We want to build a child-size walking robot that university labs and robot soccer teams can program themselves. They need something that walks, kicks, falls over, gets up with its arms and carries on, on lab floors and indoor turf. Plan on 300 a year. It should have 23 driven axes, stand no taller than 1.3 m and weigh under 35 kg, so that two people can lift it or one can steady it from behind. Each hand has to carry 2 kg at arm's length, but nobody needs fingers. The gait people ask for 130 N m at the knee in a push-off and 12 N m held at the elbow.

It runs at 48 V. Walking will draw about 250 W on average, and we promise two hours of it, then a pack change without tools. Anyone nearby must be able to cut the motors with a slap of the hand while the computers stay up. It has to take our main computer (32 x 100 x 87 mm, 19 V, 60 W), our motion computer (22 x 100 x 72 mm, 12 V, 35 W) and our depth camera (90 x 25 x 25 mm, two M3 holes 45 mm apart), plus a wired network socket. A lab technician should be able to swap a dead joint and send it back to us.

Parts and assembly have to stay under 15,000 euros, or the labs can't buy it from a normal grant. We do our own machining and final assembly. Within a day's drive we have suppliers for castings, forgings, extrusions, sheet metal, composites, plastics, rubber, printing, heat treatment, painting and electronics, so pick whatever suits the volume.

## Design

## What standing, crouching and carrying ask of the joints

I design for 30 kg, or 294 N, and share the 23 axes out as two in the neck, four in each arm, one in the waist and six in each leg. The lever arms follow from the skeleton: hip pitch axis to knee 236 mm, hips 106 mm off centre, toe 122 mm ahead of the ankle, hand 421 mm from the shoulder.

| Axis | Holding load | Drive, rated / peak |
|---|---|---|
| Knee, one leg, thigh level | 294 x 0.236 = 69 N m | 60 / 130 N m |
| Hip roll, one leg | 294 x 0.106 = 31 N m | 30 / 65 N m |
| Hip pitch, trunk bent level | about 18 kg x 9.81 x 0.25 = 44 N m over two hips | 45 / 95 N m each |
| Ankle pitch, on one toe | 294 x 0.122 = 36 N m | two modules of 24 N m, together about 48 |
| Shoulder, arm level | 2 x 9.81 x 0.421 = 8.3, plus about 2.6 for the arm | 12 / 36 N m |
| Elbow | 2 x 9.81 x 0.213 = 4.2 N m | 12 / 36 N m |

The waist and neck yaw axes stand upright and carry no weight in torque. They get 30 / 65 and 3 / 7 N m. In walking, each hip carries the body about half the time, so its r.m.s. load is 31 / √2 = 22 N m.

## Choices that set the layout

| Question | Taken | Set aside, and why |
|---|---|---|
| Gearing | Compound planetary with stepped planets, 10:1 to 35:1 | One simple planetary stage at 18:1 in the knee's 68 mm ring needs a 4 mm sun, and the shaft through it is 12 mm. Strain-wave gears fit, but cost more across 23 joints, and falls are hard on their thin flexible cup. |
| Ankle | Two modules in the calf, rods to the heel | One such module on each ankle axis gives 24 N m against the 36 needed, and puts the weight at the foot. |
| Battery | 13 x 3 cells, 48 V x 10.5 Ah = 504 Wh | 13 x 2 cells give 336 Wh, or 1.3 h. |
| Torso | Plates screwed into a box, with loose covers | A casting needs a pattern or die and still has to be machined at every module seat. |

## One joint module in three diameters

All 23 joints use the same stack: crossed-roller output bearing, reducer, outer-rotor motor, drive board. Barrels are 56, 80 and 98 mm across. Within a diameter, gear length, motor length, ratio, output bearing and rear cover vary with the joint. Fourteen small modules share one board outline, which serves the price.

- **Motor:** the knee's 130 N m is 7.2 N m at the rotor through 18:1. Over a gap 81 mm across and 16 mm long, that is 7.2 / (2π x 0.0405² x 0.016) = 44 kPa without gear losses. With them, the motor's maker must confirm the peak and its duration.
- **Output bearing at the hip:** a 3 g footfall of 883 N acts 54 mm outside it, giving 48 N m. With the hip roll's 65 N m that makes 113 N m, against a static 290 N m.
- **Yokes:** shoulder roll, elbow, hip roll, knee and neck pitch have a second bearing opposite the output. At hip roll the two lie 55 mm apart, so the hip pitch peak loads them with 95 / 0.055 = 1.7 kN. The 6904 there bears 3.7 kN static. At shoulder roll and elbow, 36 / 0.0525 = 0.69 kN exceeds the 6701's 0.5 kN or so; unless the crossed rollers are shown to relieve it, it must grow.

## Rods that pitch and roll the foot

Turning both cranks alike pitches the foot; turning them against each other rolls it. With the foot level, a module's 75 N m peak pulls a rod with 75 / 0.045 = 1.7 kN. With the toe fully up, the rods stand at only about 47° to their cranks, and it is 75 / (0.045 x sin 47°) = 2.3 kN. The short rod bows 9 mm round its module's cup. Where it thins to 5 mm near the upper eye, its axis lies 7.5 mm off the line of pull, so it sees 2,300 x 7.5 / (5 x 9² / 6) + 2,300 / (5 x 9) = 310 MPa, against about 500 at yield for 7075-T6; fatigue at the step in thickness must be worked out. The heel's ball joints tilt 32°; full roll asks for 29°.

## Taking a fall

Ribs in the chest cover lead a blow into the front bulkhead. A 24 mm aluminium tube runs through each forearm to a rubber ball, which serves as hand and bumper. The battery may move 1.2 mm forward before solid stops catch it, so its plug doesn't bottom.

## Wires across moving joints

Neck yaw, shoulder pitch and arm twist have hollow axles with a 7.5 mm lining. Four loose wires pass through; in the arm they twist 128° each way over 65 mm. The arm's 4 A runs in AWG22, good for 6.6 A. As far as the knee, leg wires carry 12 A, so they are AWG16; they cross the hip joints outside, in braid, clipped on both sides. A limp joint could wind up its wires, so waist, neck yaw, shoulder pitch, arm twist and hip yaw have metal stops 3° past their range.

## Pieces, materials and processes at 300 a year

| Family | Material | Process | What it asks of the shape |
|---|---|---|---|
| Limb links, pelvis, foot | 7075-T6 | milled or turned, anodised | cutter radii, few set-ups |
| Torso plates | 6061-T6 | milled; decks and side plates anodised | flat, dowelled |
| Forearm tubes | 6061-T6 | cut from drawn tube, drilled | a stock diameter |
| Module cases and covers | 6061-T6 | turned, then milled | round, registers on the axis |
| Rotor shafts, ankle pins, heel shafts | 42CrMo4 | turned or sawn, ground | plain journals |
| Battery guides, head cradle | 5052-H32 | laser cut, bent | bend radius of one thickness |
| Large covers, shoes | PC-ABS | moulded, painted | walls 2 to 2.5 mm, draft |
| Visor | PC | moulded, hard-coated | drafted rim |
| Calf and knee covers, thigh pads, ear rings, ducts | PA12 | laser sintered | no mould |
| Forearm shells | PA6-GF30 | moulded | one shape, used four times |
| Soles, hand balls | natural rubber | compression moulded | even walls |

The price aim decides the covers. Large ones repay a mould over a few years, while small pieces, and calf and knee covers that differ left from right, don't justify their moulds.

Bought in are motors, reducer sets, bearings, seals, cells, computers, camera, fans, buttons, connectors and the hand loops.

## Building it and changing a joint

Each module is built and calibrated on the bench. The waist, neck and shoulder modules and the battery guides go onto the front bulkhead; the rear one then closes the torso box and takes the power board. Pelvis, head, legs and arms follow from the body outward, then the chest and back covers, the handle strap, the pelvis covers and the battery. Modules are exchanged whole: take off the covers, unplug the leads, undo the output and mounting screws. Where a neighbouring part shuts a module in, that part comes off first; for the four in the torso box it is the rear bulkhead. Where wires run through the axle, one plug's contacts must come out of their housing first. An idler cheek set on its bearing with retaining compound must be drawn off first. So must the caps bonded over the knee's and ankles' output screws.

## Check against the brief

| Target | Verdict |
|---|---|
| 23 driven axes | Met: 2 + 8 + 1 + 12 |
| Under 1.3 m | Met: 605 mm above the hip axis and 571 below, 1,176 mm |
| Under 35 kg | Not shown: 30 kg is a design figure; parts, wires and the bigger pack must be added up. The back strap, for one person to steady it, needs a pull test |
| 2 kg in each hand | To be tested: about 10.9 of 12 N m at the shoulder, and the ball has no grip, so a load hangs from a webbing loop with a hook, drawn tight behind the ball; each robot is to get two |
| Knee 130 N m, elbow 12 N m | To be tested: the drives are rated at exactly these values, without reserve |
| 250 W for two hours at 48 V | To be tested with a new pack, missed with an aged one: 504 Wh leaves no reserve for it. 13 x 4 cells, 48 V x 14 Ah = 672 Wh, fall to that only when a quarter is lost, and must be tested in that state; the bay must grow upward, the power board make way, and the added weight be worked out |
| Pack change without tools | Met: pinch two latches and pull |
| Motor stop by hand | Missed while it lies on its back, on top of the button; in other poses two contacts each cut one motor switch, and the computers stay on. A second button on the chest, in series with this one, must cover that pose, guarded so that a fall forward doesn't press it. To be worked out are a guard that keeps off the floor but lets in a palm, and a mount and lead that let the chest cover come off |
| Computers, camera, network socket | Met: drawn at the given sizes; 5 A converters cover 3.6 A at 19 V and 3.3 A at 12 V. Cooling at full load is to be tested |
| Walking, kicking, falls and getting up | To be tested on lab floor and on turf, whose dust may enter the joints |
| Joint exchange by a technician | To be tested |
| Under 15,000 euros | Not costed; planetary gears, shared module parts and printed small covers serve it. The parts list must be priced, joints first: with all else free, 23 of them could cost 652 euros each |

Trade-offs, and what they leave open:

- No joint has a brake, so the stop button lets the robot fall. As 30 kg can come down on someone, the drive boards must short the motor windings when the power goes, so that the joints yield slowly. Whether it then sinks or still topples has to be tested; limbs are stiffer to move by hand.
- Long standing on one leg goes 1 N m over the hip roll's rating, and a deep one-legged crouch 9 N m over the knee's. How long the windings bear this must be worked out, for the controller to limit it.
- The ankle reaches each limit, but not two at once.
- The end stops bear peak torque: at worst, in the waist, 65 / 0.042 = 1.55 kN on 2.5 x 3.2 mm, or 194 MPa against 6061's 275. Slowing a joint from full speed is left to the controller; the blow if it fails must be worked out.
- The arms must hang a few degrees outward to clear the thighs.
- Seals keep grease in, but there is no ingress rating.

Still open, and holding up its release:

- The chest button, the bigger pack, the hand loops and the shorting of the windings, which the model that follows doesn't have.
- The mass, and the support bearings at shoulder roll and elbow.
- The price, and the test of how the robot goes down with its windings shorted.

design.py (build123d, millimetres) builds the pieces and their assembly, and ends with product, the parts list, where each made piece names the folder of its shop programs. Its other words: bodies: what moves as one, the first standing still; joins: how the copies of a body hold; joints: a tree, each at 0 in the pose drawn; loops: pins that close a linkage; couples: gears, screws, belts and cables; order: each copy with the way it comes from, and how far; show: about six seconds of the product at work; yearly: how many are made in a year; spec: the ratings, loads, sizes and flows of such a product; drives: what moves each axis; tools: tool points with their payload; balances: it walks, flies, swims or balances; harnesses: wires and cables with their ends, holds and runs, cut to length. Part 1 of 5:

FILE: design.py
"""Every link is drawn in its own frame: origin on its joint, x forward, y left and z up as the robot stands with its arms hanging.
A joint module is drawn about z, with its mounting face at z = 0 and its output toward +z."""
import math
from contextlib import contextmanager
from dataclasses import dataclass, replace
from functools import cache, partial

from build123d import *


X, Y, Z = Vector(1, 0, 0), Vector(0, 1, 0), Vector(0, 0, 1)
CUT, KEEP = Mode.SUBTRACT, Mode.INTERSECT
SIDES = {"left": 1, "right": -1}

# ---------------------------------------------------------------- skeleton
SHOULDER = Vector(-5, 106, 335)  # pitch flange, from the middle of the hip axis
CARRIER_REACH = 47  # flange to next axis, at shoulder and neck
NECK_Z = 373
UPPER_ARM = 208  # shoulder roll to elbow
BALL_Z, BALL_D = -213, 58
WAIST_Z = 80
HIP_Y, HIP_DROP = 106, 20
KNEE = Vector(-14, 0, -216)  # from the hip roll axis
SHANK, CROSS_DROP = 280, 12

# Range of each axis, from standing with the arms hanging; rolls and yaws count outward.
RANGES = {
    "neck yaw": (-58, 58), "neck pitch": (-18, 47), "waist": (-58, 58),
    "shoulder pitch": (-188, 68), "shoulder roll": (-4, 178), "arm twist": (-128, 128), "elbow": (0, 120),
    "hip pitch": (-118, 118), "hip roll": (-21, 88), "hip yaw": (-58, 58), "knee": (0, 123),
    "ankle pitch": (-50, 20), "ankle roll": (-25, 25),  # the linkage reaches each limit, but not two at once
}
LEAN, HIP_HEIGHT = 5.6, 64
POSE = {
    "neck yaw": 16, "neck pitch": 6, "waist": 0,
    "shoulder pitch": (-4.6, -4.4), "shoulder roll": (14, 8), "arm twist": (0, 0), "elbow": (0, 0),
    "hip pitch": (0.6, 0.5), "hip roll": (-2.7, 11.6), "hip yaw": (2, -3), "knee": (19.3, 17.5),
    "ankle pitch": (-21, -5), "ankle roll": (4, -10),
}

# ---------------------------------------------------------------- fits and threads
LEAD_IN = 0.4
PILOT_PLAY, SLEEVE_PLAY = 0.04, 0.1  # off the diameter of each spigot
GLUE_GAP = 0.05
BEARING_FIT, PRESS = 0.01, 0.02  # interference on the diameter
SLIP = 0.03  # play of a bearing ring that floats or is set with retaining compound
STAND_BACK = 0.2  # of a shoulder that must leave the clamping force to its neighbour
BARREL_GAP = 0.6  # round a module's barrel, on the diameter
REAMING, DRILL_POINT = 0.2, 0.3  # the reamer's stock; the length of a drill's point over its diameter
DRAFT = 1  # on moulded pieces
SLOPE = math.tan(math.radians(DRAFT))
SHUT_OFF = math.tan(math.radians(3))  # slope of a moulding's edge where cavity and core shut on each other
PIN_TAPER = 0.02  # of bosses and their cores, on the diameter
# Every screw that goes into aluminium or steel is set with medium threadlocker
PITCH = {2: 0.4, 2.5: 0.45, 3: 0.5, 4: 0.7, 5: 0.8, 6: 1}
CLEARANCE = {2: 2.4, 2.5: 2.9, 3: 3.4, 4: 4.5, 5: 5.5}
HEADS = {  # diameter, height, key
    "ISO4762": {2: (3.8, 2, 1.5), 2.5: (4.5, 2.5, 2), 3: (5.5, 3, 2.5), 4: (7, 4, 3), 5: (8.5, 5, 4)},
    "ISO7380": {3: (5.7, 1.65, 2), 4: (7.6, 2.2, 2.5), 5: (9.5, 2.75, 3), 6: (10.5, 3.3, 4)},
    "ISO10642": {3: (6.72, 1.86, 2), 4: (8.96, 2.48, 2.5), 5: (11.2, 3.1, 3)},
}
CAP, BUTTON, SUNK = HEADS
INSERT_D, INSERT_LENGTH = 4, 6


def facing(at, way, x_dir=None):
    """A frame at a point, its z along way."""
    way = Vector(way).normalized()
    return Location(Plane(Vector(at), x_dir=x_dir or way.cross(Z if abs(way.Z) < 0.9 else Y), z_dir=way))


def sided(place, side):
    """The same place on the left (1) or right (-1) of the robot."""
    plane = Plane(place)
    origin, x_dir, z_dir = (Vector(v.X, side * v.Y, v.Z) for v in (plane.origin, plane.x_dir, plane.z_dir))
    return Location(Plane(origin, x_dir=x_dir, z_dir=z_dir))


def polar(r, angle, z=0):
    return Vector(r * math.cos(math.radians(angle)), r * math.sin(math.radians(angle)), z)


def both(*corners):
    """Corners of one half of an outline, and their mirror images."""
    return [*corners, *[(-c[0], *c[1:]) for c in reversed(corners)]]


@dataclass(frozen=True)
class Screws:
    """Like screws of one joint. A seat's z points out of the head; grip is what lies between head and thread."""
    standard: str
    d: float
    length: float
    grip: float
    seats: list

    def at(self, place):
        return replace(self, seats=[place * seat for seat in self.seats])


@dataclass(frozen=True)
class Dowels:
    """The dowels of one joint. A seat lies in the joint's face, its z toward the piece that slips onto them."""
    d: float
    length: float
    seats: list


def circle_of(pcd, angles, z, way=Z):
    return [facing(polar(pcd / 2, a, z), way) for a in angles]


def radial(r, angles, z):
    return [facing(polar(r, a, z), polar(1, a)) for a in angles]


# ---------------------------------------------------------------- joint modules
@dataclass(frozen=True)
class Size:
    """What the modules of one diameter share."""
    name: str
    d: float
    pilot_d: float
    pilot_h: float
    flange_d: float
    face: float  # the output face, above the mounting face
    bearing: tuple  # crossed rollers: bore, outside, width
    bearing_z: float
    seal_d: float
    ring_d: float  # of the fixed ring gear
    stator: tuple  # bore, outside; the magnets run round its outside
    bore: float  # of the motor case
    rotor_bearing: tuple  # number, outside, width
    pivot_bearing: tuple  # the same, of a yoke's support bearing
    pivot_d: float
    board_d: float
    pin_r: float  # the three phase pins
    pin_angles: tuple
    sensor_angle: float
    mount_pcd: float
    mount_count: int
    mount_m: int
    out_pcd: float
    out_m: int
    out_grip: float
    boss_d: float
    dowel: tuple
    clamp_m: float
    web: float  # of the reducer's output ring
    case_pcd: float
    case_m: int
    case_angles: tuple
    case_sunk: float
    lamp_angle: float
    key_angles: tuple  # of the ring gear

    @property
    def mount(self):
        angles = [(k + 0.5) * 360 / self.mount_count for k in range(self.mount_count)]
        return Screws(BUTTON, self.mount_m, 2 * self.mount_m + 2, self.pilot_h, circle_of(self.mount_pcd, angles, self.pilot_h))

    @property
    def output(self):
        return Screws(BUTTON, self.out_m, 10 if self.out_m == 3 else 12, self.out_grip, circle_of(self.out_pcd, range(30, 360, 60), self.face + self.out_grip))

    @property
    def phase_pins(self):
        """Where they meet the board."""
        return [polar(self.pin_r, angle) for angle in self.pin_angles]

    @property
    def sensor_pins(self):
        """Of the thermistor in the winding."""
        return [polar(self.pin_r + 0.8, self.sensor_angle) + polar(1.7, self.sensor_angle + turn) for turn in (-90, 90)]

    @property
    def gear_z(self):
        return self.bearing_z - self.bearing[2]

    @property
    def clamp(self):
        """They draw flange and output ring together on the crossed rollers' inner ring."""
        return Screws(CAP, self.clamp_m, 8, 8 - self.web, circle_of(self.out_pcd, CLAMP_ANGLES, self.gear_z + 8 - self.web))

    @property
    def dowels(self):
        """Three holes through the flange: the output ring's pins enter from behind, the link's dowels from the front."""
        return circle_of(self.out_pcd, DOWEL_ANGLES, 0)

    @property
    def dowel_z(self):
        return self.face + DOWEL_STAND - self.dowel[1]


# Static tilting moments of the crossed rollers: a matched pair of 30x41x5 75 N m (the neck has one), 50x66x8 205 N m, 60x76x8 290 N m.
# A yoke takes the torque of its neighbours as a couple between its cheeks. At their peaks, with a 3 g footfall, the hip's 6904 bears 1.9 of its static 3.7 kN.
SMALL = Size("Small", d=56, pilot_d=43, pilot_h=3, flange_d=34, face=5, bearing=(30, 41, 10), bearing_z=-1.5, seal_d=39, ring_d=44,
             stator=(29, 43), bore=48, rotor_bearing=(6701, 18, 4), pivot_bearing=(6701, 18, 4), pivot_d=12, board_d=46, pin_r=18, pin_angles=(150, 215, 350), sensor_angle=296,
             mount_pcd=50, mount_count=6, mount_m=3, out_pcd=24, out_m=3, out_grip=3.2, boss_d=14, dowel=(4, 8),
             clamp_m=2.5, web=2.5, case_pcd=52, case_m=2, case_angles=(60, 120, 240, 300), case_sunk=2.2, lamp_angle=322, key_angles=(0, 180))
LIGHT_DUTY = replace(SMALL, bearing=(30, 41, 5), bearing_z=0)  # one ring: the head is light, and an ankle rod pulls in the ring's plane
MEDIUM = Size("Medium", d=80, pilot_d=63, pilot_h=4, flange_d=54, face=7, bearing=(50, 66, 8), bearing_z=-2.5, seal_d=59, ring_d=68,
              stator=(44, 64), bore=69, rotor_bearing=(6801, 21, 5), pivot_bearing=(6904, 37, 9), pivot_d=20, board_d=66, pin_r=29, pin_angles=(105, 180, 255), sensor_angle=0,
              mount_pcd=72, mount_count=8, mount_m=4, out_pcd=38, out_m=4, out_grip=4.6, boss_d=24, dowel=(6, 10),
              clamp_m=4, web=3.2, case_pcd=74, case_m=3, case_angles=(0, 130, 230), case_sunk=4.5, lamp_angle=168, key_angles=(90, 270))
LARGE = replace(MEDIUM, name="Large", d=98, pilot_d=81, flange_d=66, face=4.5, bearing=(60, 76, 8), bearing_z=2, seal_d=74, ring_d=82,
                stator=(50, 81), bore=87, pivot_bearing=(6803, 26, 5), pivot_d=17, mount_pcd=90, out_m=5, out_grip=4, case_pcd=92)

CLAMP_ANGLES, DOWEL_ANGLES = (60, 180, 300), (0, 120, 240)
DOWEL_STAND = 3.5
DRIVE_PIN_PLAY = 0.1  # off the diameter of the output ring's pins, so that all three enter the flange; retaining compound fills it
KEY_D, KEY_H = 8, 2  # round keys on the ring gear
SEAL_SQUEEZE = 0.6  # of the lip, on the diameter
BOSS_H = 2  # pilot on each output flange
SPIGOT = 1.5
TUBE_D, TUBE_BORE, LINER_BORE = 9, 8, 7.5
END_TURNS, AIR_GAP, MOTOR_WALL, ROTOR_WEB, ROTOR_ROOM = 1.5, 0.25, 2.5, 0.8, 0.4
WAVE_H = 0.6  # of the wave washer behind the rear rotor bearing, as fitted
# The rotor's ring has the motor's 14 pole pairs, so its field has died to 0.04 mT at the output's sensor, which gets 26 to 58 mT from its own two-pole ring.
ROTOR_RING, OUTPUT_RING, POLE_PAIRS = (28, 33, -3.3, -4.6), (TUBE_D + GLUE_GAP, 17, -4.5, -5.7), 14  # bore, outside, and both faces from the end plate
SHAFT_D, SHAFT_BORE, SHAFT_FLATS, ROTOR_SEAT = 12, 9.6, 11.2, 14
FLAT_PLAY = 0.2  # across the sun's flats, so that only its pressed bore centres it
JOURNAL_D = SHAFT_D + BEARING_FIT  # m5, for bearings 6701 and 6801
BOARD_T = 1.6
COVER_WALL, PIVOT_WALL, PIVOT_COLLAR, COVER_PILOT = 1.5, 3, 0.5, 1.4
LAMP_D, LAMP_INSET = 3.2, 3
# Small boards have two tangential sockets, large ones two radial sockets: angle, offset, mouth, width of the cover's channel.
SOCKETS = {46: ((-30, 150), 14, 2.4, 13), 66: ((-45, 45), 0, 24, 22)}
# A silicone boot lines each channel: widths of the socket (Nano-Fit 1x4, XT30 2+2) and of its plug, floor under the plug, length left bare for the latch
BOOTS = {46: (11, 11, 0.5, 6), 66: (14, 20.2, 0, 1)}
SOCKET_H, BOOT_LIP, BOOT_COLLAR, BOOT_SQUEEZE, COVER_INSIDE = 5.3, 0.6, 1.8, 0.25, 9 - BOARD_T - COVER_WALL
AXLE_BOSS, AXLE_MOUTH = (40, 5), 2  # on the cover of an axle that carries wires: diameter and height, and the bell mouth's depth


@dataclass(frozen=True)
class Module:
    """One type of joint module: gear head, motor and the levels of its stack."""
    name: str
    head: str
    size: Size
    gear: float  # length of the reducer
    teeth: tuple  # of the sun, and of the planets' steps in the fixed ring and in the output ring
    tooth: float  # module
    planets: int
    stack: int  # of the stator
    case_screw: int
    gear_z = property(lambda m: m.size.gear_z - m.gear)  # rear of the reducer
    split_z = property(lambda m: m.gear_z - SPIGOT)
    stator_z = property(lambda m: m.gear_z - MOTOR_WALL - ROTOR_WEB - 2 * ROTOR_ROOM - END_TURNS)
    plate_z = property(lambda m: m.stator_z - m.stack - END_TURNS - ROTOR_ROOM)
    step_z = property(lambda m: m.gear_z + (m.gear - m.size.web) / 2)  # between the two rings
    floating_z = property(lambda m: m.plate_z - 1 + WAVE_H)  # of the rear rotor bearing
    board_z = property(lambda m: m.plate_z - 7)
    cover_z = property(lambda m: m.board_z - BOARD_T)
    rear_z = property(lambda m: m.plate_z - 16)
    pivot_z = property(lambda m: m.rear_z + COVER_WALL - PIVOT_WALL - PIVOT_COLLAR)  # the support bearing's shoulder
    half = property(lambda m: (m.size.face - m.pivot_z) / 2)  # half the gap of its yoke
    motor = property(lambda m: f"{m.size.stator[1]}x{m.stack}")

    def __post_init__(self):
        """Like planets, evenly spaced, must mesh with the sun and with both rings."""
        (sun, first, second), (fixed, output) = self.teeth, self.rings
        assert (sun + fixed) % self.planets == 0 and (first * output - second * fixed) % (self.planets * math.gcd(first, second)) == 0

    @property
    def rings(self):
        """Teeth of the fixed ring and of the output ring."""
        sun, first, second = self.teeth
        return sun + 2 * first, sun + first + second

    @property
    def ratio(self):
        """Of a Wolfrom train: the sun rolls stepped planets in the fixed ring, and their smaller step turns the output ring."""
        (sun, first, second), (fixed, output) = self.teeth, self.rings
        return round((1 + fixed / sun) / (1 - fixed * second / (output * first)))

    @property
    def journals(self):
        width = self.size.rotor_bearing[2]
        return (self.plate_z - 3.8, self.floating_z + width), (self.gear_z - 1 - width, self.size.gear_z - self.size.web - 0.5)

    @property
    def case(self):
        seat = self.rear_z + self.size.case_sunk
        return Screws(CAP, self.size.case_m, self.case_screw, self.split_z - seat, circle_of(self.size.case_pcd, self.size.case_angles, seat, -Z))


# Ratios: neck 10, arm and ankle 35, medium 25, hip and knee 18. At peak torque the air gaps bear 24 to 50 kPa and the tooth roots 750 MPa at most.
NECK_DRIVE = Module("Neck", "Neck", LIGHT_DUTY, gear=7.5, teeth=(32, 20, 12), tooth=0.5, planets=4, stack=10, case_screw=35)
ARM_DRIVE = Module("Arm", "Small", SMALL, gear=10, teeth=(36, 18, 16), tooth=0.5, planets=6, stack=10, case_screw=35)
ANKLE_DRIVE = replace(ARM_DRIVE, name="Ankle", head="Ankle", size=LIGHT_DUTY, gear=16.5, stack=15, case_screw=40)
MEDIUM_DRIVE = Module("Medium", "Medium", MEDIUM, gear=13, teeth=(30, 25, 20), tooth=0.7, planets=5, stack=8, case_screw=30)
HIP_DRIVE = Module("Hip", "Large", LARGE, gear=11.5, teeth=(28, 20, 15), tooth=1, planets=6, stack=12, case_screw=35)
KNEE_DRIVE = replace(HIP_DRIVE, name="Knee", stack=16, case_screw=40)

# ---------------------------------------------------------------- torso
# Rows: z, back, front, half width, corner radius at the back and at the front.
BELLY_ROWS = [(79, -76, 61, 75, 14, 24), (81, -83, 67, 82, 18, 30), (86, -89, 71, 87, 21, 35), (94, -95, 73, 91, 22, 38), (108, -101, 74, 93, 22, 40), (125, -105, 75, 95, 22, 41)]
CHEST_ROWS = [(283, -105, 92, 113.5, 22, 51), (310, -105, 89, 113.5, 24, 54), (335, -103, 82, 112.5, 30, 56), (355, -96, 71, 109, 40, 58),
              (372, -82, 56, 98, 46, 54), (385, -64, 41, 74, 44, 44), (394, -42, 24, 40, 28, 28)]
SHELL_WALL, SEAM = 2.5, 0.4
CHEST_RIBS = [*both((76, 324, 1.2, 40), (66, 108, 1.2, 24), (66, 144, 1.2, 16)), (0, 100, 110, 1.2)]  # y, z, width, height
CHEST_TONGUES = [(*both((62, 386)), 70, SHOULDER.X), (*both((89, 97)), -15, SHOULDER.X)]  # y and z of a pair, the way to the wall, x of the seam
NECK_HOLE, SHOULDER_HOLE, WAIST_HOLE = 84, 68, 92
PANEL_EDGES = [(105, 1, (-62, 34)), (297, -1, (40, -44))]  # lower and upper: z at the seam, the way it leans from there, x of its ends; it leans for the covers' moulds
PANEL = [*[(x, z + way * SHUT_OFF * abs(x - SHOULDER.X), r) for z, way, (start, end) in PANEL_EDGES for x, r in ((start, 6), (SHOULDER.X, 20), (end, 6))], (-54, 248, 6), (-72, 234, 6)]
DOOR = [(-48, 126, 3), (6, 126, 3), (6, 178, 3), (-48, 178, 3)]
FAN_AT, FAN, FAN_T, FAN_HOLES, GRILLE_BAR = (-5, 268), 40, 10, 32, 2.5
DUCT_DEEP, DUCT_H, DUCT_WALL = 23, 43, 1.5
BACK_SLOTS = [(81, 269, 8, 74), (-81, 269, 8, 74), (0, 281, 70, 8)]  # y, z, width, height
BACK_PLATEAU, BACK_STEP_X = both((81, 105, 12), (100, 265, 120), (94, 352, 16), (40, 373, 90)), -96  # the raised middle of the back, and the ledge round it
BACK_STEP_R = 1.5  # at the plateau's foot
LEG_CABLE_SLOT = [(0, -33.5), (0, 33.5), (-72, 29.5, 12), (-72, -29.5, 12)]
CONTROL_WELL = (112, 29, 6)
BULKHEAD_X, BULKHEAD_T, DECK_T = 43, 5, 8
FRAME_X = BULKHEAD_X + BULKHEAD_T
BULKHEAD = both((69, 83.5, 4), (79, 100, 10), (98, 246, 10), (104, 254, 3), (104, 319, 4), (82, 357, 8), (30, 369, 4))
WAIST_SEAT = facing((0, 0, WAIST_Z + MEDIUM.face), -Z, -Y)
NECK_SEAT = facing((0, 0, NECK_Z - SMALL.face), Z, X)
SHOULDER_SEAT = facing(SHOULDER - Y * SMALL.face, Y, X)
FLOOR_Z = WAIST_Z + MEDIUM.face - MEDIUM.pilot_h
ROOF_Z = NECK_Z - SMALL.face + SMALL.pilot_h
FLANK_Y = SHOULDER.Y - SMALL.face + SMALL.pilot_h
DUCT_Y = FLANK_Y - DECK_T - FAN_T
FRAME_POINTS = [*both((26, FLOOR_Z + DECK_T / 2), (58, FLOOR_Z + DECK_T / 2), (24, ROOF_Z - 8)), *both((FLANK_Y - DECK_T / 2, 262), (FLANK_Y - DECK_T / 2, 312))]
FRAME_SCREWS = {way: Screws(BUTTON, 4, 12, BULKHEAD_T, [facing((way * FRAME_X, y, z), X * way) for y, z in FRAME_POINTS]) for way in (1, -1)}
FRAME_DOWELS = {name: Dowels(4, 8, [facing((way * BULKHEAD_X, y, z), X * way) for way in (1, -1) for y, z in points]) for name, points in
                (("waist", both((42, FLOOR_Z + DECK_T / 2))), ("neck", both((16, ROOF_Z - 8))), ("shoulder", [(FLANK_Y - DECK_T / 2, z) for z in (272, 302)]))}
CHEST_SCREWS = Screws(BUTTON, 3, 10, BULKHEAD_T, [facing((BULKHEAD_X, y, z), -X) for y, z in both((76, 296), (66, 128))])
BACK_SCREWS = Screws(BUTTON, 3, 8, 3, [facing((-FRAME_X - 3, y, z), -X) for y, z in both((90, 313), (80, 216), (34, 363))])
PANEL_SCREWS = Screws(BUTTON, 3, 8, 2, [facing((x, FLANK_Y + 2, z), Y) for x in (-36, 28) for z in (252, 288)])
FAN_SCREWS = Screws(BUTTON, 3, 16, FAN_T + DUCT_WALL, [facing((FAN_AT[0] + a * FAN_HOLES / 2, DUCT_Y - DUCT_WALL, FAN_AT[1] + b * FAN_HOLES / 2), -Y) for a, b in ((1, 1), (-1, -1), (1, -1), (-1, 1))])

BATTERY_X, BATTERY_W, BATTERY_H, BATTERY_Z, BATTERY_WALL = (-102, 34), 138, 78, 185, 2
LID_W, LID_Z, LID_T = 148, (129, 226), 3
FINGER_Y, FINGER_Z, FINGER, FINGER_FLOOR_R = 40, 171, 26, 1
FINGER_WINDOWS, FINGER_BEZEL = both((FINGER_Y - 1.5, FINGER_Z)), (36, 31, 0.6)  # in the lid; the bezel: wide, high, deep
GAUGE_Z, GAUGE_PITCH = 202, 5
BATTERY_DRAFT = 0.6
RUNNER_W, RUNNER_Y, RUNNER_Z = 3, 60, 205  # parallel ribs keep the tapered case level in its guides
CELL_D, CELL_H, CELL_PITCH = 18.4, 65, (18.8, 18.7)
CELL_GAPS = [(0, -3), (0, 3), (5, 2)]  # row and place without a cell: where the latch's tongues swing in, and behind the plug
CELL_PAD, CELL_PAD_Y, CELL_PAD_SQUEEZE = (36, 3, 2), 37, 0.4  # long, wide, thick
CELL_STOP_X, CELL_PAD_Z = BATTERY_X[0] + BATTERY_WALL, (CELL_H + CELL_PAD[1]) / 2
CELL_PADS = both((CELL_PAD_Y, BATTERY_Z + CELL_PAD_Z), (CELL_PAD_Y, BATTERY_Z - CELL_PAD_Z))
CASE_GATE, GATE_POCKET = CELL_PADS[0], (6, 0.8)  # the case is filled through a ledge; a pocket in the lid, across and deep, takes the vestige
BAY_X, BAY_PLAY, BAY_WALL, BAY_CORNER = -96, 0.4, 1.5, 4.5
BAY_W, BAY_H, BAY_DEPTH, BAY_LIP = BATTERY_W + 2 * (BAY_PLAY + BAY_WALL), BATTERY_H + 2 * (BAY_PLAY + BAY_WALL), BULKHEAD_X - BAY_X, 15
BAY_SEATS = [facing((BULKHEAD_X, side * BAY_W / 2, BATTERY_Z), Y * -side, -X) for side in SIDES.values()]
LATCH_X, LATCH_BITE, LATCH_W, LATCH_LENGTH, OVERTRAVEL = -88, 1.8, 30, 50, 1.2
STOP_H, STOP_WEB, CUSHION_L = BULKHEAD_X - BATTERY_X[1] - OVERTRAVEL, 2, 36
DOCK_GAP, LID_GAP = OVERTRAVEL + 0.6, 1  # before the latched plug, and round the lid
CATCH = (12, 58, 1, (BULKHEAD_X - LATCH_X - 6, 0))
DOCK_X, DOCK_Y, DOCK_Z, DOCK_W, DOCK_H = 40, 36, 200, 24, 12
CONTACT_D, CONTACT_REACH = 3.5, 7
CONTACTS = [facing((DOCK_X, DOCK_Y + y, DOCK_Z), X) for y in (-6, 6)]
BAY_SCREWS = Screws(BUTTON, 3, 10, BAY_WALL + 4, [facing((BAY_WALL + 4, y, 9), X) for y in (-30, 30)])
DOCK_SCREWS = Screws(BUTTON, 3, 8, 3, [facing((FRAME_X + 3, DOCK_Y + y, DOCK_Z), X) for y in (-17, 17)])
LID_SCREWS = Screws(SUNK, 3, 8, LID_T, [facing((BATTERY_X[0] - LID_T, y, z), -X) for y, z in both((62, 217.5), (12, 152.5))])
COMPUTER, COMPUTER_Z = (32, 100, 87), 268  # deep, wide, high
MOTION, MOTION_Z = (22, 100, 72), 146
POWER_BOARD, POWER_Z, STANDOFF = (112, 74), 270, 6
POWER_HOLES = both((51, 32), (51, -32))
POWER_SOCKETS = {  # the middle of each mouth on the board, and the way it faces
    "J1": (-56, 5.5, 180), "J9": (-56, 21.5, 180), "J2": (-56, -16.5, 180), "J3": (56, -16.5, 0), "J4": (56, 0.5, 0), "J14": (55.2, 17.5, 0),
    "J10": (-42, 37, 90), "J5": (-31, 37, 90), "J12": (-18.5, 37, 90), "J7": (-6, 37, 90), "J13": (7, 37, 90), "J8": (18, 37, 90), "J6": (31, 37, 90), "J11": (42, 37, 90)}
POWER_PEGS = {"J4": 7.5, "J5": 7.5, "J6": 7.5, "J7": 7.5, "J8": 2.5, "J9": 2.5}  # Nano-Fit sockets: the spacing of their pegs
PEG_HOLE, PEG_SETBACK = 1.6, 3.2
POWER_SEAT = facing((-FRAME_X - STANDOFF, 0, POWER_Z), -X, -Y)
POWER_SCREWS = Screws(BUTTON, 3, 12, BOARD_T + STANDOFF, [Pos(x, y, BOARD_T) for x, y in POWER_HOLES])
IMU, IMU_Z = (12, 24, 24), 268
ANCHOR, ANCHOR_D, ANCHOR_Y, ANCHOR_CAP = (-121, 338), 34, (66, 78), 10
STRAP_W, STRAP_T, STRAP_RISE, STRAP_R, STRAP_TAIL, STRAP_LEAN = 25, 2, 150, 55, 12, 16
STRAP_SEAT = Pos(ANCHOR[0], 0, ANCHOR[1]) * Rot(0, -STRAP_LEAN, 0)
STRAP_HOLES = both((7, 7), (7, -7))
STRAP_SCREWS = Screws(CAP, 3, 16, 9, [facing((x, ANCHOR_Y[1] + 9, z), Y) for x, z in STRAP_HOLES])
BRACKET_SCREWS = Screws(BUTTON, 4, 12, BULKHEAD_T, [facing((-BULKHEAD_X, y, ANCHOR[1] + z), X) for y, z in both((72, 10), (72, -10))])
CONTROL_X, CONTROL_T, CONTROL_Z, STOP_Y, START_Y, NETWORK_Y, BUTTON_HOLE = -86, 3, 340, 22, -7, -36, 16.2
STOP_RISE = 21  # its head stands out of the well, where a palm strikes it


def unit_screws(size):
    """Four screws through the ears of a boxed unit whose base lies on x = 0."""
    return Screws(BUTTON, 3, 6 if size == IMU else 8, 3, [facing((3, y, z), X) for y, z in both((size[1] / 2 + 4, size[2] / 2 - 5), (size[1] / 2 + 4, 5 - size[2] / 2))])


UNITS = {"Main computer": (COMPUTER, Pos(FRAME_X, 0, COMPUTER_Z)), "Motion computer": (MOTION, Pos(FRAME_X, 0, MOTION_Z)),
         "Inertial unit": (IMU, Pos(BULKHEAD_X, 0, IMU_Z) * Rot(0, 0, 180))}

# ---------------------------------------------------------------- arms and neck
CHEEK_T = 5
RING_D, SADDLE_Z, NECK_D, SLEEVE_X = 61, 31, 38, 10
YOKE_BASE = (-57, -49)
SLEEVE_D, SLEEVE_END, SLEEVE_SLOT, SLEEVE_SLOT_Z = 62, -132, (44, 14), -97
ELBOW_NECK, ELBOW_SPIGOT = (47, 39), (42, 50)  # diameter, top
ELBOW_BASE, ELBOW_BASE_W, PEG_D, PEG_END = (-46, -38), 28, 20, -76
CUFF_Z, CUFF, SPINE_D, SPINE_END, FOREARM_WALL = -162, (31, 8), 24, -215, 2.5  # the cuff's bore and depth
FOREARM_RIBS, FOREARM_ROOT_R = (-64, -112), 1.2  # z of each, and the radius at the foot of ribs and end walls
ELBOW_CAP = (34, 1)  # diameter, thickness
HEAD_PLATE = (62, 70)


def across(module):
    """The seat of a module that lies along x in the middle of a yoke, its output toward -x."""
    return facing((module.size.face - module.half, 0, 0), -X, Z)


TWIST_SEAT = facing((0, 0, YOKE_BASE[0] - SMALL.face), Z, X)
SHOULDER_CHEEK = both((19, 0), (29, -37, 8), (22, YOKE_BASE[1] + 3, 8.5), (22, YOKE_BASE[0]))
ELBOW_CHEEK = [(26, 0), (24, -22, 20), (14, ELBOW_BASE[0], 1), (-14, ELBOW_BASE[0], 1), (-24, -22, 20), (-26, 0)]
HEAD_CHEEK = [(24, 0), (15, 34, 30), (15, 70), (-15, 70), (-15, 34, 30), (-24, 0)]
SHOULDER_CHEEK_SCREWS = Screws(SUNK, 3, 12, CHEEK_T, [facing((ARM_DRIVE.half + CHEEK_T, y, -52.5), X) for y in (-9, 0, 9)])
ELBOW_CHEEK_SCREWS = Screws(SUNK, 3, 12, CHEEK_T, [facing((ARM_DRIVE.half + CHEEK_T, y, -41.5), X) for y in (-4, 4)])
HEAD_CHEEK_SCREWS = Screws(SUNK, 3, 12, CHEEK_T, [facing((NECK_DRIVE.half + CHEEK_T, y, 65.5), X) for y in (-4, 4)])
SHOULDER_DOWELS = Dowels(3, 8, [facing((ARM_DRIVE.half, y, sum(YOKE_BASE) / 2), X) for y in (-17, 17)])
ELBOW_DOWELS = Dowels(3, 8, [facing((ARM_DRIVE.half, y, sum(ELBOW_BASE) / 2), X) for y in (-10, 10)])
HEAD_DOWELS = Dowels(3, 8, [facing((NECK_DRIVE.half, y, sum(HEAD_PLATE) / 2), X) for y in (-10, 10)])
SLEEVE_SCREWS = Screws(SUNK, 3, 6, 2.5, radial(SLEEVE_D / 2 - 0.2, (30, 150, 210, 330), SLEEVE_END + 5))
CONE_SCREWS = Screws(SUNK, 3, 10, 4.2, radial(25.2, (45, 135, 225, 315), 44.5))
FOREARM_SCREWS = Screws(BUTTON, 4, 20, 22 - PEG_D / 2, radial(22, (90, 270), -55.5))
QUARTER = Rot(0, 0, 90)  # turns a yoke's axis from x to y

# Head rows: z, back, seam (where it is widest), front, half width, fullness of the front half (2 is an ellipse).
HEAD_ROWS = [(17, 4, 22, 52, 24, 2.2), (24, -13, 15, 63, 35, 2.4), (36, -34, 6, 72, 46, 2.6), (54, -55, -6, 77, 58, 2.8), (76, -70, -15, 81, 66, 3.1), (100, -76, -19, 84, 70, 3.2),
             (124, -75, -18, 88, 70, 3.2), (145, -67, -12, 85, 64, 2.8), (162, -53, -6, 70, 54, 2.5), (174, -37, -1, 51, 41, 2.2), (182, -18, 3, 28, 23, 2), (185, -2, 4, 11, 7, 2)]
HEAD_SEAM = [(40, 0), (14, 24, 40), (-19, 74, 90), (-19, 128, 100), (9, 200)]
HEAD_WALL, EAR_DEPTH = 2.2, 0.6
NECK_OPENING_X, NECK_OPENING_W = (31.5, -46), 67.5  # its ends, and its width over the pitch axis
NECK_OPENING_TOP = facing((0, 0, 50.5), (-SHUT_OFF, 0, 1), (1, 0, SHUT_OFF))
VISOR = both((56, 126, 3), (53, 72, 60), (34, 38, 22))
VISOR_RIM_X, VISOR_FLARE = 62, 25  # its sides are bevelled about this x, so that neither it nor its seat runs out to a feather edge
EAR, EAR_D = (12, 97), (49, 55)
SOUND_PORT_D, SOUND_PORTS = 1.5, [Vector(EAR) + polar(r, angle) for r in (4, 8) for angle in range(0, 360, 60)]  # for the microphones
HATCH = both((28, 104, 8), (28, 152, 8))
CAMERA, CAMERA_X, CAMERA_Z, CAMERA_HOLES = (25, 90, 25), 46, 108, 45
MIC_D, MIC_X, MIC_Z, HUB, HUB_X = 70, -4, 119, (14, 40, 7), -29
SPEAKER_D, SPEAKER_X = 28, -4
CRADLE_T, CRADLE_BACK, CRADLE_W, CRADLE_TOP, CRADLE_TAIL = 4, -47, 68, 146, (24, 96)  # the tail's width at the top, and where it begins to narrow
CRADLE_WINDOW, CABLE_WINDOW, STRUT_Z = (20, 16, 4, (0, CAMERA_Z)), (-29, 84, 12, 15), 140  # the cable's window: to x, to z, at y, wide
CAMERA_SCREWS = Screws(BUTTON, 3, 8, CRADLE_T, [facing((CAMERA_X - CRADLE_T, y, CAMERA_Z), -X) for y in (-CAMERA_HOLES / 2, CAMERA_HOLES / 2)])
CRADLE_SCREWS = Screws(BUTTON, 3, 10, CRADLE_T, [Pos(x, y, HEAD_PLATE[1] + CRADLE_T) for x, y in both((24, 10), (24, -10))])
MIC_SCREWS = Screws(BUTTON, 3, 6, BOARD_T, [Pos(0, y, MIC_Z + BOARD_T) for y in (-20, 20)])
MIC_POST = MIC_Z - HEAD_PLATE[1] - CRADLE_T
POST_STUDS = replace(MIC_SCREWS, grip=CRADLE_T).at(Pos(0, 0, -BOARD_T - MIC_POST))
FACE_SCREWS = Screws(BUTTON, 3, 10, CRADLE_T, [facing((CAMERA_X - CRADLE_T, y, STRUT_Z), -X) for y in (-26, 26)])
SKULL_SCREWS = Screws(BUTTON, 3, 8, 3, [facing((CRADLE_BACK - 3, y, z), -X) for y, z in (*both((27, 91)), (0, 128))])
STRUT_SCREWS = Screws(BUTTON, 3, 10, CRADLE_T, [facing((x, 0, STRUT_Z), X * x) for x in (CAMERA_X, CRADLE_BACK)])
STRUT = CAMERA_X - CRADLE_BACK - 2 * CRADLE_T
PROJECTOR_Y, LENS_D, LENS_DEPTH, CAMERA_FIELD = 10, 9, 1, (87, 58)  # the field in degrees, across and up
HOOD_LENGTH, HOOD_WALL, HOOD_FOOT = 9.8, 0.8, 16
FACE_TONGUES = [(*both((62, 140)), 23, -11), (*both((62.5, 78)), -15, -16), (*both((34, 174)), 60, -1)]  # y and z of a pair, the way to the wall, x of the seam

# ---------------------------------------------------------------- legs
HIP_SEAT = facing((0, 0.5 - HIP_DRIVE.rear_z, 0), Y, Z)
PELVIS_Y, PELVIS_CHEEK_T, PELVIS_TOP = 51.5, 6, 64
PELVIS_SCREWS = Screws(SUNK, 5, 16, PELVIS_CHEEK_T, [facing((x, PELVIS_Y + PELVIS_CHEEK_T, z), Y) for x, z in both((45, 39), (24, 56))])
PELVIS_DOWELS = Dowels(6, 10, [facing((x, PELVIS_Y, z), Y) for x, z in both((35, 48))])
PELVIS_COVER, PELVIS_COVER_W = [(-20, -57.5), (62, -56, 52), (62, 48, 16), (40, 69, 10), (-20, 70)], 90
PELVIS_COVER_SIDE = [(-20, -59), (62, -55, 52), (62, 48, 16), (40, 69, 10), (-20, 72)]  # the rim of its open sides leans for the mould
PELVIS_LINE_Z = 2
PELVIS_COVER_SCREWS = Screws(BUTTON, 3, 8, 2.5, [facing((58.5, y, 28), X) for y in (-33, 33)])
PITCH_FLANGE = Pos(0, -HIP_Y, HIP_DROP) * HIP_SEAT  # seen from the hip roll axis
HIP_CHEEK_X, HIP_CHEEK_T, HIP_CHEEK_D, HIP_BASE, HIP_BASE_D = 34, 7, 49, (-80, -70), 92
HIP_CHEEK = both((HIP_CHEEK_D / 2, 0), (22, HIP_BASE[0]))
ROLL_SEAT = facing((MEDIUM.face - HIP_CHEEK_X, 0, 0), -X, Y)
YAW_SEAT = facing((0, 0, HIP_BASE[0] - MEDIUM.face), Z, polar(1, 225))
YAW_FLANGE = facing(YAW_SEAT.position, Z, -X)  # no dowel lies in line with the idler's middle screw
HIP_CHEEK_SCREWS = Screws(SUNK, 4, 16, HIP_CHEEK_T, [facing((HIP_CHEEK_X + HIP_CHEEK_T, y, -74.5), X) for y in (-10, 0, 10)])
HIP_DOWELS = Dowels(4, 8, [facing((HIP_CHEEK_X, y, sum(HIP_BASE) / 2), X) for y in (-18, 18)])
HIP_COVER_ROWS = [(-83, 33, 50), (-62, 33, 50), (-40, 30, 49.5), (-18, 26.5, 48.5), (0, 23, 47.5), (10, 19, 46.5), (17, 14, 45), (21, 9, 42.5)]  # z, half width, crown
HIP_COVER_SCREWS = Screws(BUTTON, 3, 8, 2, [facing((HIP_CHEEK_X + HIP_CHEEK_T + 2, y, -42), X) for y in (-9, 9)])
HIP_COVER_HOLE = (3, (-10, -75))
PLUG_SLOT = (22, 7, 2, (0, -51.5))  # the thigh's cable comes out under the rear cover
THIGH_D, THIGH_END, THIGH_WINDOW, THIGH_CHAMFER = 87, -160, (-128, -91), 1
THIGH_WINDOW_X, THIGH_WINDOW_R = -2, 20  # the window's front edge, and its lower corners over the plugs
THIGH_SCREWS = Screws(SUNK, 4, 10, 2.9, radial(THIGH_D / 2 - 0.3, (15, 55, 140, 220, 305, 345), THIGH_END + 6))
THIGH_PAD, THIGH_PAD_Z = (26, 42, 10, 4), THIGH_END + 4  # wide at its face and at its foot, high, deep
THIGH_PAD_SCREWS = Screws(SUNK, 3, 8, 4.6, [facing((-THIGH_D / 2 - THIGH_PAD[3], y, THIGH_PAD_Z), -X) for y in (-7.5, 7.5)])
KNEE_SEAT = facing((0, 28, 0), Y, Vector(1, 0, 1))
KNEE_RING_T = 6.5
KNEE_CABLE_X, KNEE_CABLE_W = 10, 36  # the cable's way through the bracket and its spigot
KNEE_MOUNT = replace(LARGE.mount, standard=SUNK, length=12, grip=KNEE_RING_T).at(Pos(0, 0, KNEE_RING_T - LARGE.pilot_h))
KNEE_GUARD_ROWS = [(54, 57, 43, 42), (34, 57.3, 41, 33), (16, 57, 37, 18), (0, 56.5, 35, 8), (-16, 54, 35, 6), (-33, 46, 35, 6)]  # z, front, half width, corner
KNEE_GUARD_SCREWS = Screws(BUTTON, 3, 8, 2.5, [facing((40.5, y, 44), X) for y in (-10, 10)])
KNEE_CHEEK_Y, KNEE_IDLER_T, KNEE_SWEEP = (35, 43), 6, 51
KNEE_WELL, KNEE_CAP_T, KNEE_DISH = 49, 3.6, (38, 1.8)
KNEE_IDLER_Y = 28 + KNEE_DRIVE.pivot_z
BRIDGE_X = (-24, 35)  # the shank's bridge between the knee's cheeks
KNEE_CHEEK_D, KNEE_CHEEK = 62, [(31, 0), (35, -64, 3), (-24, -64, 3), (-24, -40, 30), (-31, 0)]
KNEE_IDLER_SCREWS = Screws(SUNK, 4, 16, KNEE_IDLER_T, [facing((x, KNEE_IDLER_Y - KNEE_IDLER_T, z), -Y) for x, z in ((28, -54), (10, -57), (-16, -56))])
KNEE_DOWELS = Dowels(4, 8, [facing((x, KNEE_IDLER_Y, -58), -Y) for x in (-7, 19)])
KNEE_COVER_SCREWS = Screws(SUNK, 3, 12, 8, [facing((x, KNEE_IDLER_Y - KNEE_IDLER_T - 8, -42), -Y) for x in (-16, 26)])
CALF_X, CALF_Z, CALF_FACE, CALF_BOSS = -14, (-94, -154), 37, 62
CALF_SEATS = [facing((CALF_X, way * CALF_FACE, z), Y * way, Vector(1, 0, way)) for way, z in zip((1, -1), CALF_Z)]
CALF_DOWELS = Dowels(3, 8, circle_of(SMALL.mount_pcd, SMALL.case_angles, 0))  # they take an ankle module's reaction, 750 N each at its peak
CALF_DOWEL_HOLES = replace(CALF_DOWELS, seats=circle_of(SMALL.mount_pcd, range(0, 360, 60), 0))  # the upper module is turned by steps of 60 degrees
BEAM_W, FORK_W, FORK_GAP = 30, 40, 24
SHIN_SCREWS = Screws(SUNK, 3, 12, 6, [facing((41, 0, z), X) for z in (-80, -165)])
CALF_SCREWS = Screws(SUNK, 3, 10, 4, [facing((-53, 0, z), -X) for z in (-110, -138)])
LAMP_WINDOW, LAMP_TURN = (6, 5, 1.5, (-19, -73)), {"left": -120, "right": -60}  # the upper ankle module is turned to show its lamp
CRANK, CRANK_T, CRANK_BOSS, CRANK_BOSS_D, CRANK_CAP_T = 45, 5, 9, 13, 1
ROD_LENGTHS, ROD_BOWS, ROD_T, ROD_W, ROD_NECK, EYE_D = (179, 119), (-4, 9), 6, 9, (30, 20), 21
EYE_PIN, EYE_BORE, BALL_W, EYE_T, EYE_BALL = 6, 16, 9, 5, 13  # spherical plain bearing GE 6 FW, ISO 12240-1 series G
HEEL = Vector(-44, 31, 26)  # centre of a rod's lower eye, from the ankle roll axis
HEEL_AXIS = facing((HEEL.X, 0, HEEL.Z), Y)
WIDE_NECK, WIDE_BALL_W = 7.4, 16  # the heel's balls run on to their necks and tilt 32 degrees; the ankle's full roll asks 29
HEEL_SHAFT, HEEL_PLAY = 77, 0.01
HEEL_POST = 2 * HEEL.Y - WIDE_BALL_W
HEEL_BORE = EYE_PIN + HEEL_PLAY
HEEL_SCREWS = Screws(BUTTON, 4, 6, HEEL.Y + (WIDE_BALL_W - HEEL_SHAFT) / 2, [facing(Z * way * (HEEL.Y + WIDE_BALL_W / 2), Z * way) for way in (1, -1)])
CRANK_PIN = Screws(CAP, 5, 18, 11, [facing((CRANK, 0, SMALL.face - BALL_W), -Z)])  # a shoulder screw; grip is its ground shoulder
BUSH_BORE, BUSH_D, BUSH_FLANGE = 8.02, 10, (15, 1)  # wrapped bush 8x10, ISO 3547; its bore as pressed into a 10 H7 housing
PIN_D, PIN_LENGTH, PIN_SEAT = 7.98, 40, 7.95  # ground to 8 f7, and pressed into the cross
LUG_X = (13, 21)
FOOT_X, FOOT_W, FOOT_PLATE, SOLE_Z, SHOE_WALL = (-101, 122), 100, (-22, -17), -43, 2.2
FOOT_RIB = (140, 4, 7)
SHOE_ROWS = [(FOOT_PLATE[0] + 0.3, 0, 0), (-14, 0.3, 0.3), (-7, 0.9, 2), (0, 2.3, 10), (5, 5, 28), (7.6, 10, 58)]  # z, inset, and how far the toe falls back
CLEVIS_SCREWS = Screws(SUNK, 4, 12, 5, [facing((x, y, FOOT_PLATE[0]), -Z) for x in (HEEL.X, 27) for y in (-17, 17)])
SHOE_SCREWS = Screws(SUNK, 3, 10, 5, [facing((x, y, FOOT_PLATE[0]), -Z) for x in (-82, 72) for y in (-28, 28)])

# ---------------------------------------------------------------- end stops
# Waist, neck yaw, shoulder pitch, arm twist and hip yaw: a nose on the turning link lands on one of two lugs, so a limp joint can't wind up its wires.
END_MARGIN = 3  # degrees past each end of the range
END_STOP_D = {SMALL: SLEEVE_D, MEDIUM: THIGH_D}  # over nose and lugs
NOSE_W, NOSE_ROOT_R, END_LUG_L = 9, {SMALL: 2, MEDIUM: 4.5}, 10
END_BITE, END_ROOM = 2.5, 0.3  # a deck's lugs stand this far past the output's face; under a yoke, nose and lugs run this far clear
WAIST_NOSE, TWIST_NOSE, YAW_NOSE = facing(WAIST_SEAT.position, -Z, -X), facing(TWIST_SEAT.position, Z, -X), facing(YAW_SEAT.position, Z, Y)
KNEE_STOP, KNEE_STOP_X = RANGES["knee"][1] + 1, -26  # the folded shank lands on its bracket before the calf reaches the thigh's cable

# ---------------------------------------------------------------- sockets of the bought units, and cable clips
MOUTHS = {"Nano-Fit 1x2": (6.4, 4.4, 6.2), "JST GH 12": (16.6, 4.6, 3.2), "JST GH 8": (11.6, 4.6, 3.2), "JST GH 4": (6.6, 4.6, 3.2), "JST PH 2": (6.2, 4.9, 4.7),
          "USB-C": (8.8, 3.2, 6.6), "RJ45": (11.9, 6.9, 13.2)}  # wide, high, deep
PORTS = {
    "Main computer": {"supply": ("Nano-Fit 1x2", facing((0, -35, -18), -X, Y)), "service": ("RJ45", facing((0, -35, 16), -X, Y)),
                      "head": ("USB-C", facing((0, 35, 22), -X, Y)), "link": ("JST GH 8", facing((12, -12, -COMPUTER[2] / 2), -Z, Y))},
    "Motion computer": {"supply": ("Nano-Fit 1x2", facing((9, MOTION[1] / 2, 18), Y, Z)), "CAN": ("JST GH 12", facing((9, -MOTION[1] / 2, 16), -Y, Z)),
                        "link": ("JST GH 8", facing((11, 4, MOTION[2] / 2), Z, Y)), "inertial": ("JST GH 4", facing((9, -35, MOTION[2] / 2), Z, Y))},
    "Inertial unit": {"data": ("JST GH 4", facing((6, 0, -IMU[2] / 2), -Z, Y))},
    "Depth camera": {"data": ("USB-C", facing((CAMERA_X, 0, CAMERA_Z), -X, Y))},
    "Microphone array": {"host": ("USB-C", facing((HUB_X - 3.3, 12, MIC_Z - HUB[2]), -Z, Y)), "camera": ("USB-C", facing((HUB_X, -HUB[1] / 2, MIC_Z - HUB[2] / 2), -Y, X)),
                         "speaker": ("JST PH 2", facing((HUB_X + HUB[0] / 2, 0, MIC_Z - HUB[2] / 2), X, Y))},
}
CLIP_T, CLIP_W, CLIP_REACH = 0.8, 8, 7
CLIP_SCREW = Screws(BUTTON, 3, 6, 2 * CLIP_T, [Pos(0, 0, 2 * CLIP_T)])
WASHER = (3.2, 7, 0.5)
THIGH_CLIP_SCREW = Screws(BUTTON, 3, 5, CLIP_SCREW.grip + WASHER[2], [Pos(0, 0, CLIP_SCREW.grip + WASHER[2])])  # it ends inside the sleeve's thin wall
THIGH_TAB = (10, -123)  # the sleeve's tab for its clip: width, z of the screw
HIP_LUG, HIP_LUG_TURN = (14, 45.5, 12), Rot(32, 0, 0)  # along the hip roll module's barrel, in the middle of the yoke's sweep: width, radius, x of its end
CLIP_SEATS = {  # on the screw hole, x toward the loop
    "neck": facing((-FRAME_X, 5, 360), -X, Y), "head": facing((-30, 5, sum(HEAD_PLATE) / 2), -X, Y), "flank": facing((-FRAME_X, 82, 190), -X, Y),
    "belly": facing((-FRAME_X, 60, 105), -X, Z), "pelvis": facing((-32, 5, 52), -X, Y), "knee": facing((5, KNEE_IDLER_Y - KNEE_IDLER_T, -42), -Y, X),
    "groin": facing((32, 5, 52), X, Y), "hip": facing((24, -19, 44), Z, -X), "yoke": facing((-HIP_CHEEK_X - HIP_CHEEK_T, -CLIP_REACH, -64), -X, Y),
    "lug": HIP_LUG_TURN * facing((HIP_LUG[2] - 5, -CLIP_REACH / 2, -HIP_LUG[1]), -Z, Y), "thigh": facing((-THIGH_D / 2, 0, THIGH_TAB[1]), -X, -Y),
    "axle": Rot(0, 0, SOCKETS[SMALL.board_d][0][0]) * facing((12, -CLIP_REACH, COVER_INSIDE + COVER_WALL + AXLE_BOSS[1]), Z, Y),
    "carrier": Rot(0, 0, 26) * facing((14, -CLIP_REACH, CARRIER_REACH - CHEEK_T), -Z, Y), "shoulder": facing((-4, -27, YOKE_BASE[1]), Z, Y)}
LEG_BUNDLE, ANKLE_BUNDLE, ARM_BUNDLE, AXLE_BUNDLE = 4.5, 3, 3, 2.5  # across
TIE_MOUNT, TIE_MOUNT_H = 10, 3.2
TIE_SEATS = {  # only where the wires lie still: what it sticks on, its place with y along the wires, and how thick these are
    "battery": ("Battery guide-1", facing((0, BAY_W / 2 - 9, BATTERY_Z + BAY_H / 2), Z, Y), 9.2),
    "waist": ("Battery guide-2", facing((-32, -BAY_W / 2, BATTERY_Z), -Y, X), 3),
    "supply flank": ("Battery guide-1", facing((8, BAY_W / 2, 217), Y, Z), 3.3),
    "CAN flank": ("Battery guide-2", facing((8, -BAY_W / 2, 217), -Y, Z), 3.9),
    "supply": ("Front bulkhead-1", facing((FRAME_X, 80, 208), X, Y), 3.3),
    "CAN": ("Front bulkhead-1", facing((FRAME_X, -80, 208), X, Y), 3.9)}


# ================================================================ sketching and feature helpers
@contextmanager
def pad(axis, start, end, mode=Mode.ADD, draft=0):
    """Extrudes the sketch drawn in the block. Its coordinates are (y, z) along X, (x, z) along Y, and (x, y) along Z or a frame's z."""
    if isinstance(axis, Location):
        plane, way = Plane(axis).offset(start), Plane(axis).z_dir
    else:
        plane, way = Plane.YZ.offset(start) if axis.X else Plane.XZ.offset(-start) if axis.Y else Plane.XY.offset(start), axis
    with BuildSketch(plane) as sketch:
        yield sketch
    extrude(sketch.sketch, amount=abs(end - start), dir=way * (1 if end > start else -1), taper=draft, mode=mode)

def rounded_wire(corners, z=0):
    """A closed outline through corners (u, v) or (u, v, radius)."""
    points, turns = [Vector(c[0], c[1], z) for c in corners], []
    for k, (corner, p) in enumerate(zip(corners, points)):
        if len(corner) == 2:
            turns.append((p,))
            continue
        back, on = (points[k - 1] - p).normalized(), (points[(k + 1) % len(points)] - p).normalized()
        half, r = math.radians(back.get_angle(on)) / 2, corner[2]
        turns.append((p + back * (r / math.tan(half)), p + (back + on).normalized() * (r / math.sin(half) - r), p + on * (r / math.tan(half))))
    edges = []
    for turn, following in zip(turns, turns[1:] + turns[:1]):
        if len(turn) == 3:
            edges.append(Edge.make_three_point_arc(*turn))
        if (following[0] - turn[-1]).length > 1e-6:
            edges.append(Edge.make_line(turn[-1], following[0]))
    return Wire(edges)


def outline(corners, mode=Mode.ADD, grow=0):
    wire = rounded_wire(corners)
    add(Face(wire.offset_2d(grow) if grow else wire), mode=mode)


def disc(d, *centres, mode=Mode.ADD):
    with Locations(*(centres or [(0, 0)])):
        Circle(d / 2, mode=mode)


def window(width, height, radius, *centres, mode=Mode.ADD):
    with Locations(*(centres or [(0, 0)])):
        if radius:
            RectangleRounded(width, height, radius, mode=mode)
        else:
            Rectangle(width, height, mode=mode)


def turned(profile, *places, mode=Mode.ADD):
    """Revolves corners (diameter, z) or (diameter, z, chamfer) about z, at each place."""
    points, corners = [Vector(c[0] / 2, 0, c[1]) for c in profile], []
    for k, (corner, p) in enumerate(zip(profile, points)):
        corners += [p + (points[j % len(points)] - p).normalized() * corner[2] for j in (k - 1, k + 1)] if len(corner) == 3 else [p]
    solid = Solid.revolve(Face(Wire.make_polygon(corners)), 360, Axis.Z)
    add([solid.moved(place) for place in places or [Location()]], mode=mode)


def ring(bore, d, start, end, *places, mode=Mode.ADD):
    turned([(bore, start), (d, start), (d, end), (bore, end)], *places, mode=mode)


def seat(d, mouth, end, *places):
    """A bore with a lead-in at its mouth."""
    turned([(0, mouth), (d + 2 * LEAD_IN, mouth), (d, mouth + math.copysign(LEAD_IN, end - mouth)), (d, end), (0, end)], *places, mode=CUT)


def clear(screws, sunk=0, past=0):
    """Clearance holes, countersunk or counterbored for the heads."""
    hole, head, end = CLEARANCE[screws.d], HEADS[screws.standard][screws.d][0], -screws.grip - past
    if screws.standard == SUNK:
        mouth = [(0, sunk), (head + 2 * sunk, sunk), (hole, (hole - head) / 2)]
    else:
        mouth = [(0, sunk), (head + 0.5, sunk), (head + 0.5, 0), (hole, 0)] if sunk else [(0, 0), (hole, 0)]
    turned([*mouth, (hole, end), (0, end)], *screws.seats, mode=CUT)


def tap(screws, through=0, before=0):
    """Tapped holes: blind, with the tap drill's run-out, or through a wall of that thickness."""
    pitch, top = PITCH[screws.d], before - screws.grip
    end = -screws.grip - through if through else -screws.length - 2 * pitch
    core = [] if through else [(screws.d - pitch, end), (screws.d - pitch, end - 2 * pitch)]
    turned([(0, top), (screws.d, top), (screws.d, end), *core, (0, end if through else end - 2 * pitch)], *screws.seats, mode=CUT)


def dowel_holes(dowels, through=0, place=Location()):
    """Reamed holes: blind ones that the dowels are pressed into, or through a piece of that thickness which slips onto them."""
    seats, d, drilled, end = [place * seat for seat in dowels.seats], dowels.d - PRESS, dowels.d - REAMING, -dowels.length / 2 - 0.5
    if through:
        ring(0, dowels.d + PILOT_PLAY, 0, through, *seats, mode=CUT)
    else:
        turned([(0, 0), (d, 0), (d, end), (drilled, end), (drilled, end - 0.6), (0, end - 0.6 - DRILL_POINT * drilled)], *seats, mode=CUT)


def insert_holes(screws):
    ring(0, INSERT_D, -screws.grip, -screws.grip - INSERT_LENGTH - 1, *screws.seats, mode=CUT)


def mounting(size, place, recess=0):
    """Where a link holds a module: pilot bore, screw circle and room for the barrel."""
    if recess:
        ring(0, size.d + BARREL_GAP, 0, -recess, place, mode=CUT)
    seat(size.pilot_d, 0, size.pilot_h, place)
    clear(size.mount.at(place))


def coupling(size, place, thickness, sunk=None):
    """Where a link sits on a module's output: pilot bore, dowel holes and screw circle."""
    seat(size.boss_d, size.face, size.face + thickness, place)
    ring(0, size.dowel[0] + PILOT_PLAY, size.face, size.face + thickness, *[place * hole for hole in size.dowels], mode=CUT)
    clear(size.output.at(place), thickness - size.out_grip if sunk is None else sunk)


def stop_block(size, place, start, end, wide, y=0, inset=0):
    """A length of the ring that lies outside a module's screws."""
    with pad(place, start, end):
        disc(END_STOP_D[size] - 2 * inset)
        disc(size.d + BARREL_GAP, mode=CUT)
        window(size.d, wide, 0, (size.d / 2, y), mode=KEEP)


def stop_lugs(axis_name, size, place, bite, inset=0):
    """On the link that holds a module; x points at the nose while the axis stands at zero."""
    for end, way in zip(RANGES[axis_name], (-1, 1)):
        stop_block(size, place * Rot(0, 0, end + way * END_MARGIN), size.pilot_h, size.face + bite, END_LUG_L, way * (NOSE_W + END_LUG_L) / 2, inset)


def yoke_nose(size, place):
    stop_block(size, place, size.pilot_h + END_ROOM, size.face, NOSE_W)


def neck_nose(size, neck_d, start, end, place=Z):
    with pad(place, start, end) as neck:
        disc(END_STOP_D[size])
        window(size.d, NOSE_W, 0, (size.d / 2, 0), mode=KEEP)
        disc(neck_d)
        fillet([v for v in neck.vertices() if v.X < neck_d / 2 and abs(v.Y) > 1], NOSE_ROOT_R[size])


def sockets(unit):
    for plug, place in PORTS[unit].values():
        wide, high, deep = MOUTHS[plug]
        with pad(place, 0, -deep, CUT):
            window(wide, high, 0.5)


def clip_screws(name, *sides):
    """The screws of one cable clip, or of it and its twin on the right."""
    return replace(CLIP_SCREW, seats=[sided(CLIP_SEATS[name] * CLIP_SCREW.seats[0], side) for side in sides or [1]])


def mirrored(make):
    """The right-hand twin of a left-hand piece."""
    left = make()
    with BuildPart() as part:
        mirror(left, about=Plane.XZ)
    return part.part


# ================================================================ standard parts
def make_screw(standard, d, length):
    head, height, key = HEADS[standard][d]
    crown = {CAP: [(d, 0), (head, 0), (head, height, 0.1 * d)], SUNK: [(d, -height), (head, 0)],
             BUTTON: [(d, 0), (head, 0), (head, 0.2 * height), (0.8 * head, 0.7 * height), (0.5 * head, height)]}[standard]
    top = crown[-1][1]
    with BuildPart() as part:
        turned([(0, -length), (d, -length, 0.12 * d), *crown, (0, top)])
        with pad(Z, top, top - 0.6 * height, CUT):
            RegularPolygon(key / 2, 6, major_radius=False)
    return part.part


def make_ring(bore, d, start, end):
    with BuildPart() as part:
        ring(bore, d, start, end)
    return part.part


def make_dowel(d, length):
    with BuildPart() as part:
        turned([(0, 0), (d, 0, 0.1 * d), (d, length, 0.1 * d), (0, length)])
    return part.part


def make_nut(d, flats, height):
    with BuildPart() as part:
        with pad(Z, 0, height):
            RegularPolygon(flats / 2, 6, major_radius=False)
            disc(d, mode=CUT)
    return part.part


def make_clip(bore):
    loop = (CLIP_REACH, bore / 2 + CLIP_T)
    with BuildPart() as part:
        with pad(Y, -CLIP_W / 2, CLIP_W / 2):
            disc(bore + 2 * CLIP_T, loop)
            outline([(-CLIP_W / 2, 0), (CLIP_REACH, 0), (CLIP_REACH, 2 * CLIP_T), (-CLIP_W / 2, 2 * CLIP_T)])
            disc(bore, loop, mode=CUT)
        clear(CLIP_SCREW)
    return part.part


def make_tie_mount():
    with BuildPart() as part:
        with pad(Z, 0, 1):
            window(TIE_MOUNT, TIE_MOUNT, 1)
        with pad(X, -2.5, 2.5):
            outline(both((3, 1), (3, TIE_MOUNT_H)))
            outline(both((1.5, 1), (1.5, TIE_MOUNT_H - 0.9)), CUT)
    return part.part


def make_race(bore, d, width, outer):
    """One ring of a bearing; the outer one is drawn with its rolling elements and seals."""
    parting = bore + 0.33 * (d - bore) if bore < 20 else bore + 0.42 * (d - bore)
    return make_ring(parting + 0.2, d, 0, width) if outer else make_ring(bore, parting, 0, width)


# ================================================================ joint modules
def key_places(s):
    return circle_of(s.ring_d + 2 * KEY_H - KEY_D, s.key_angles, 0)
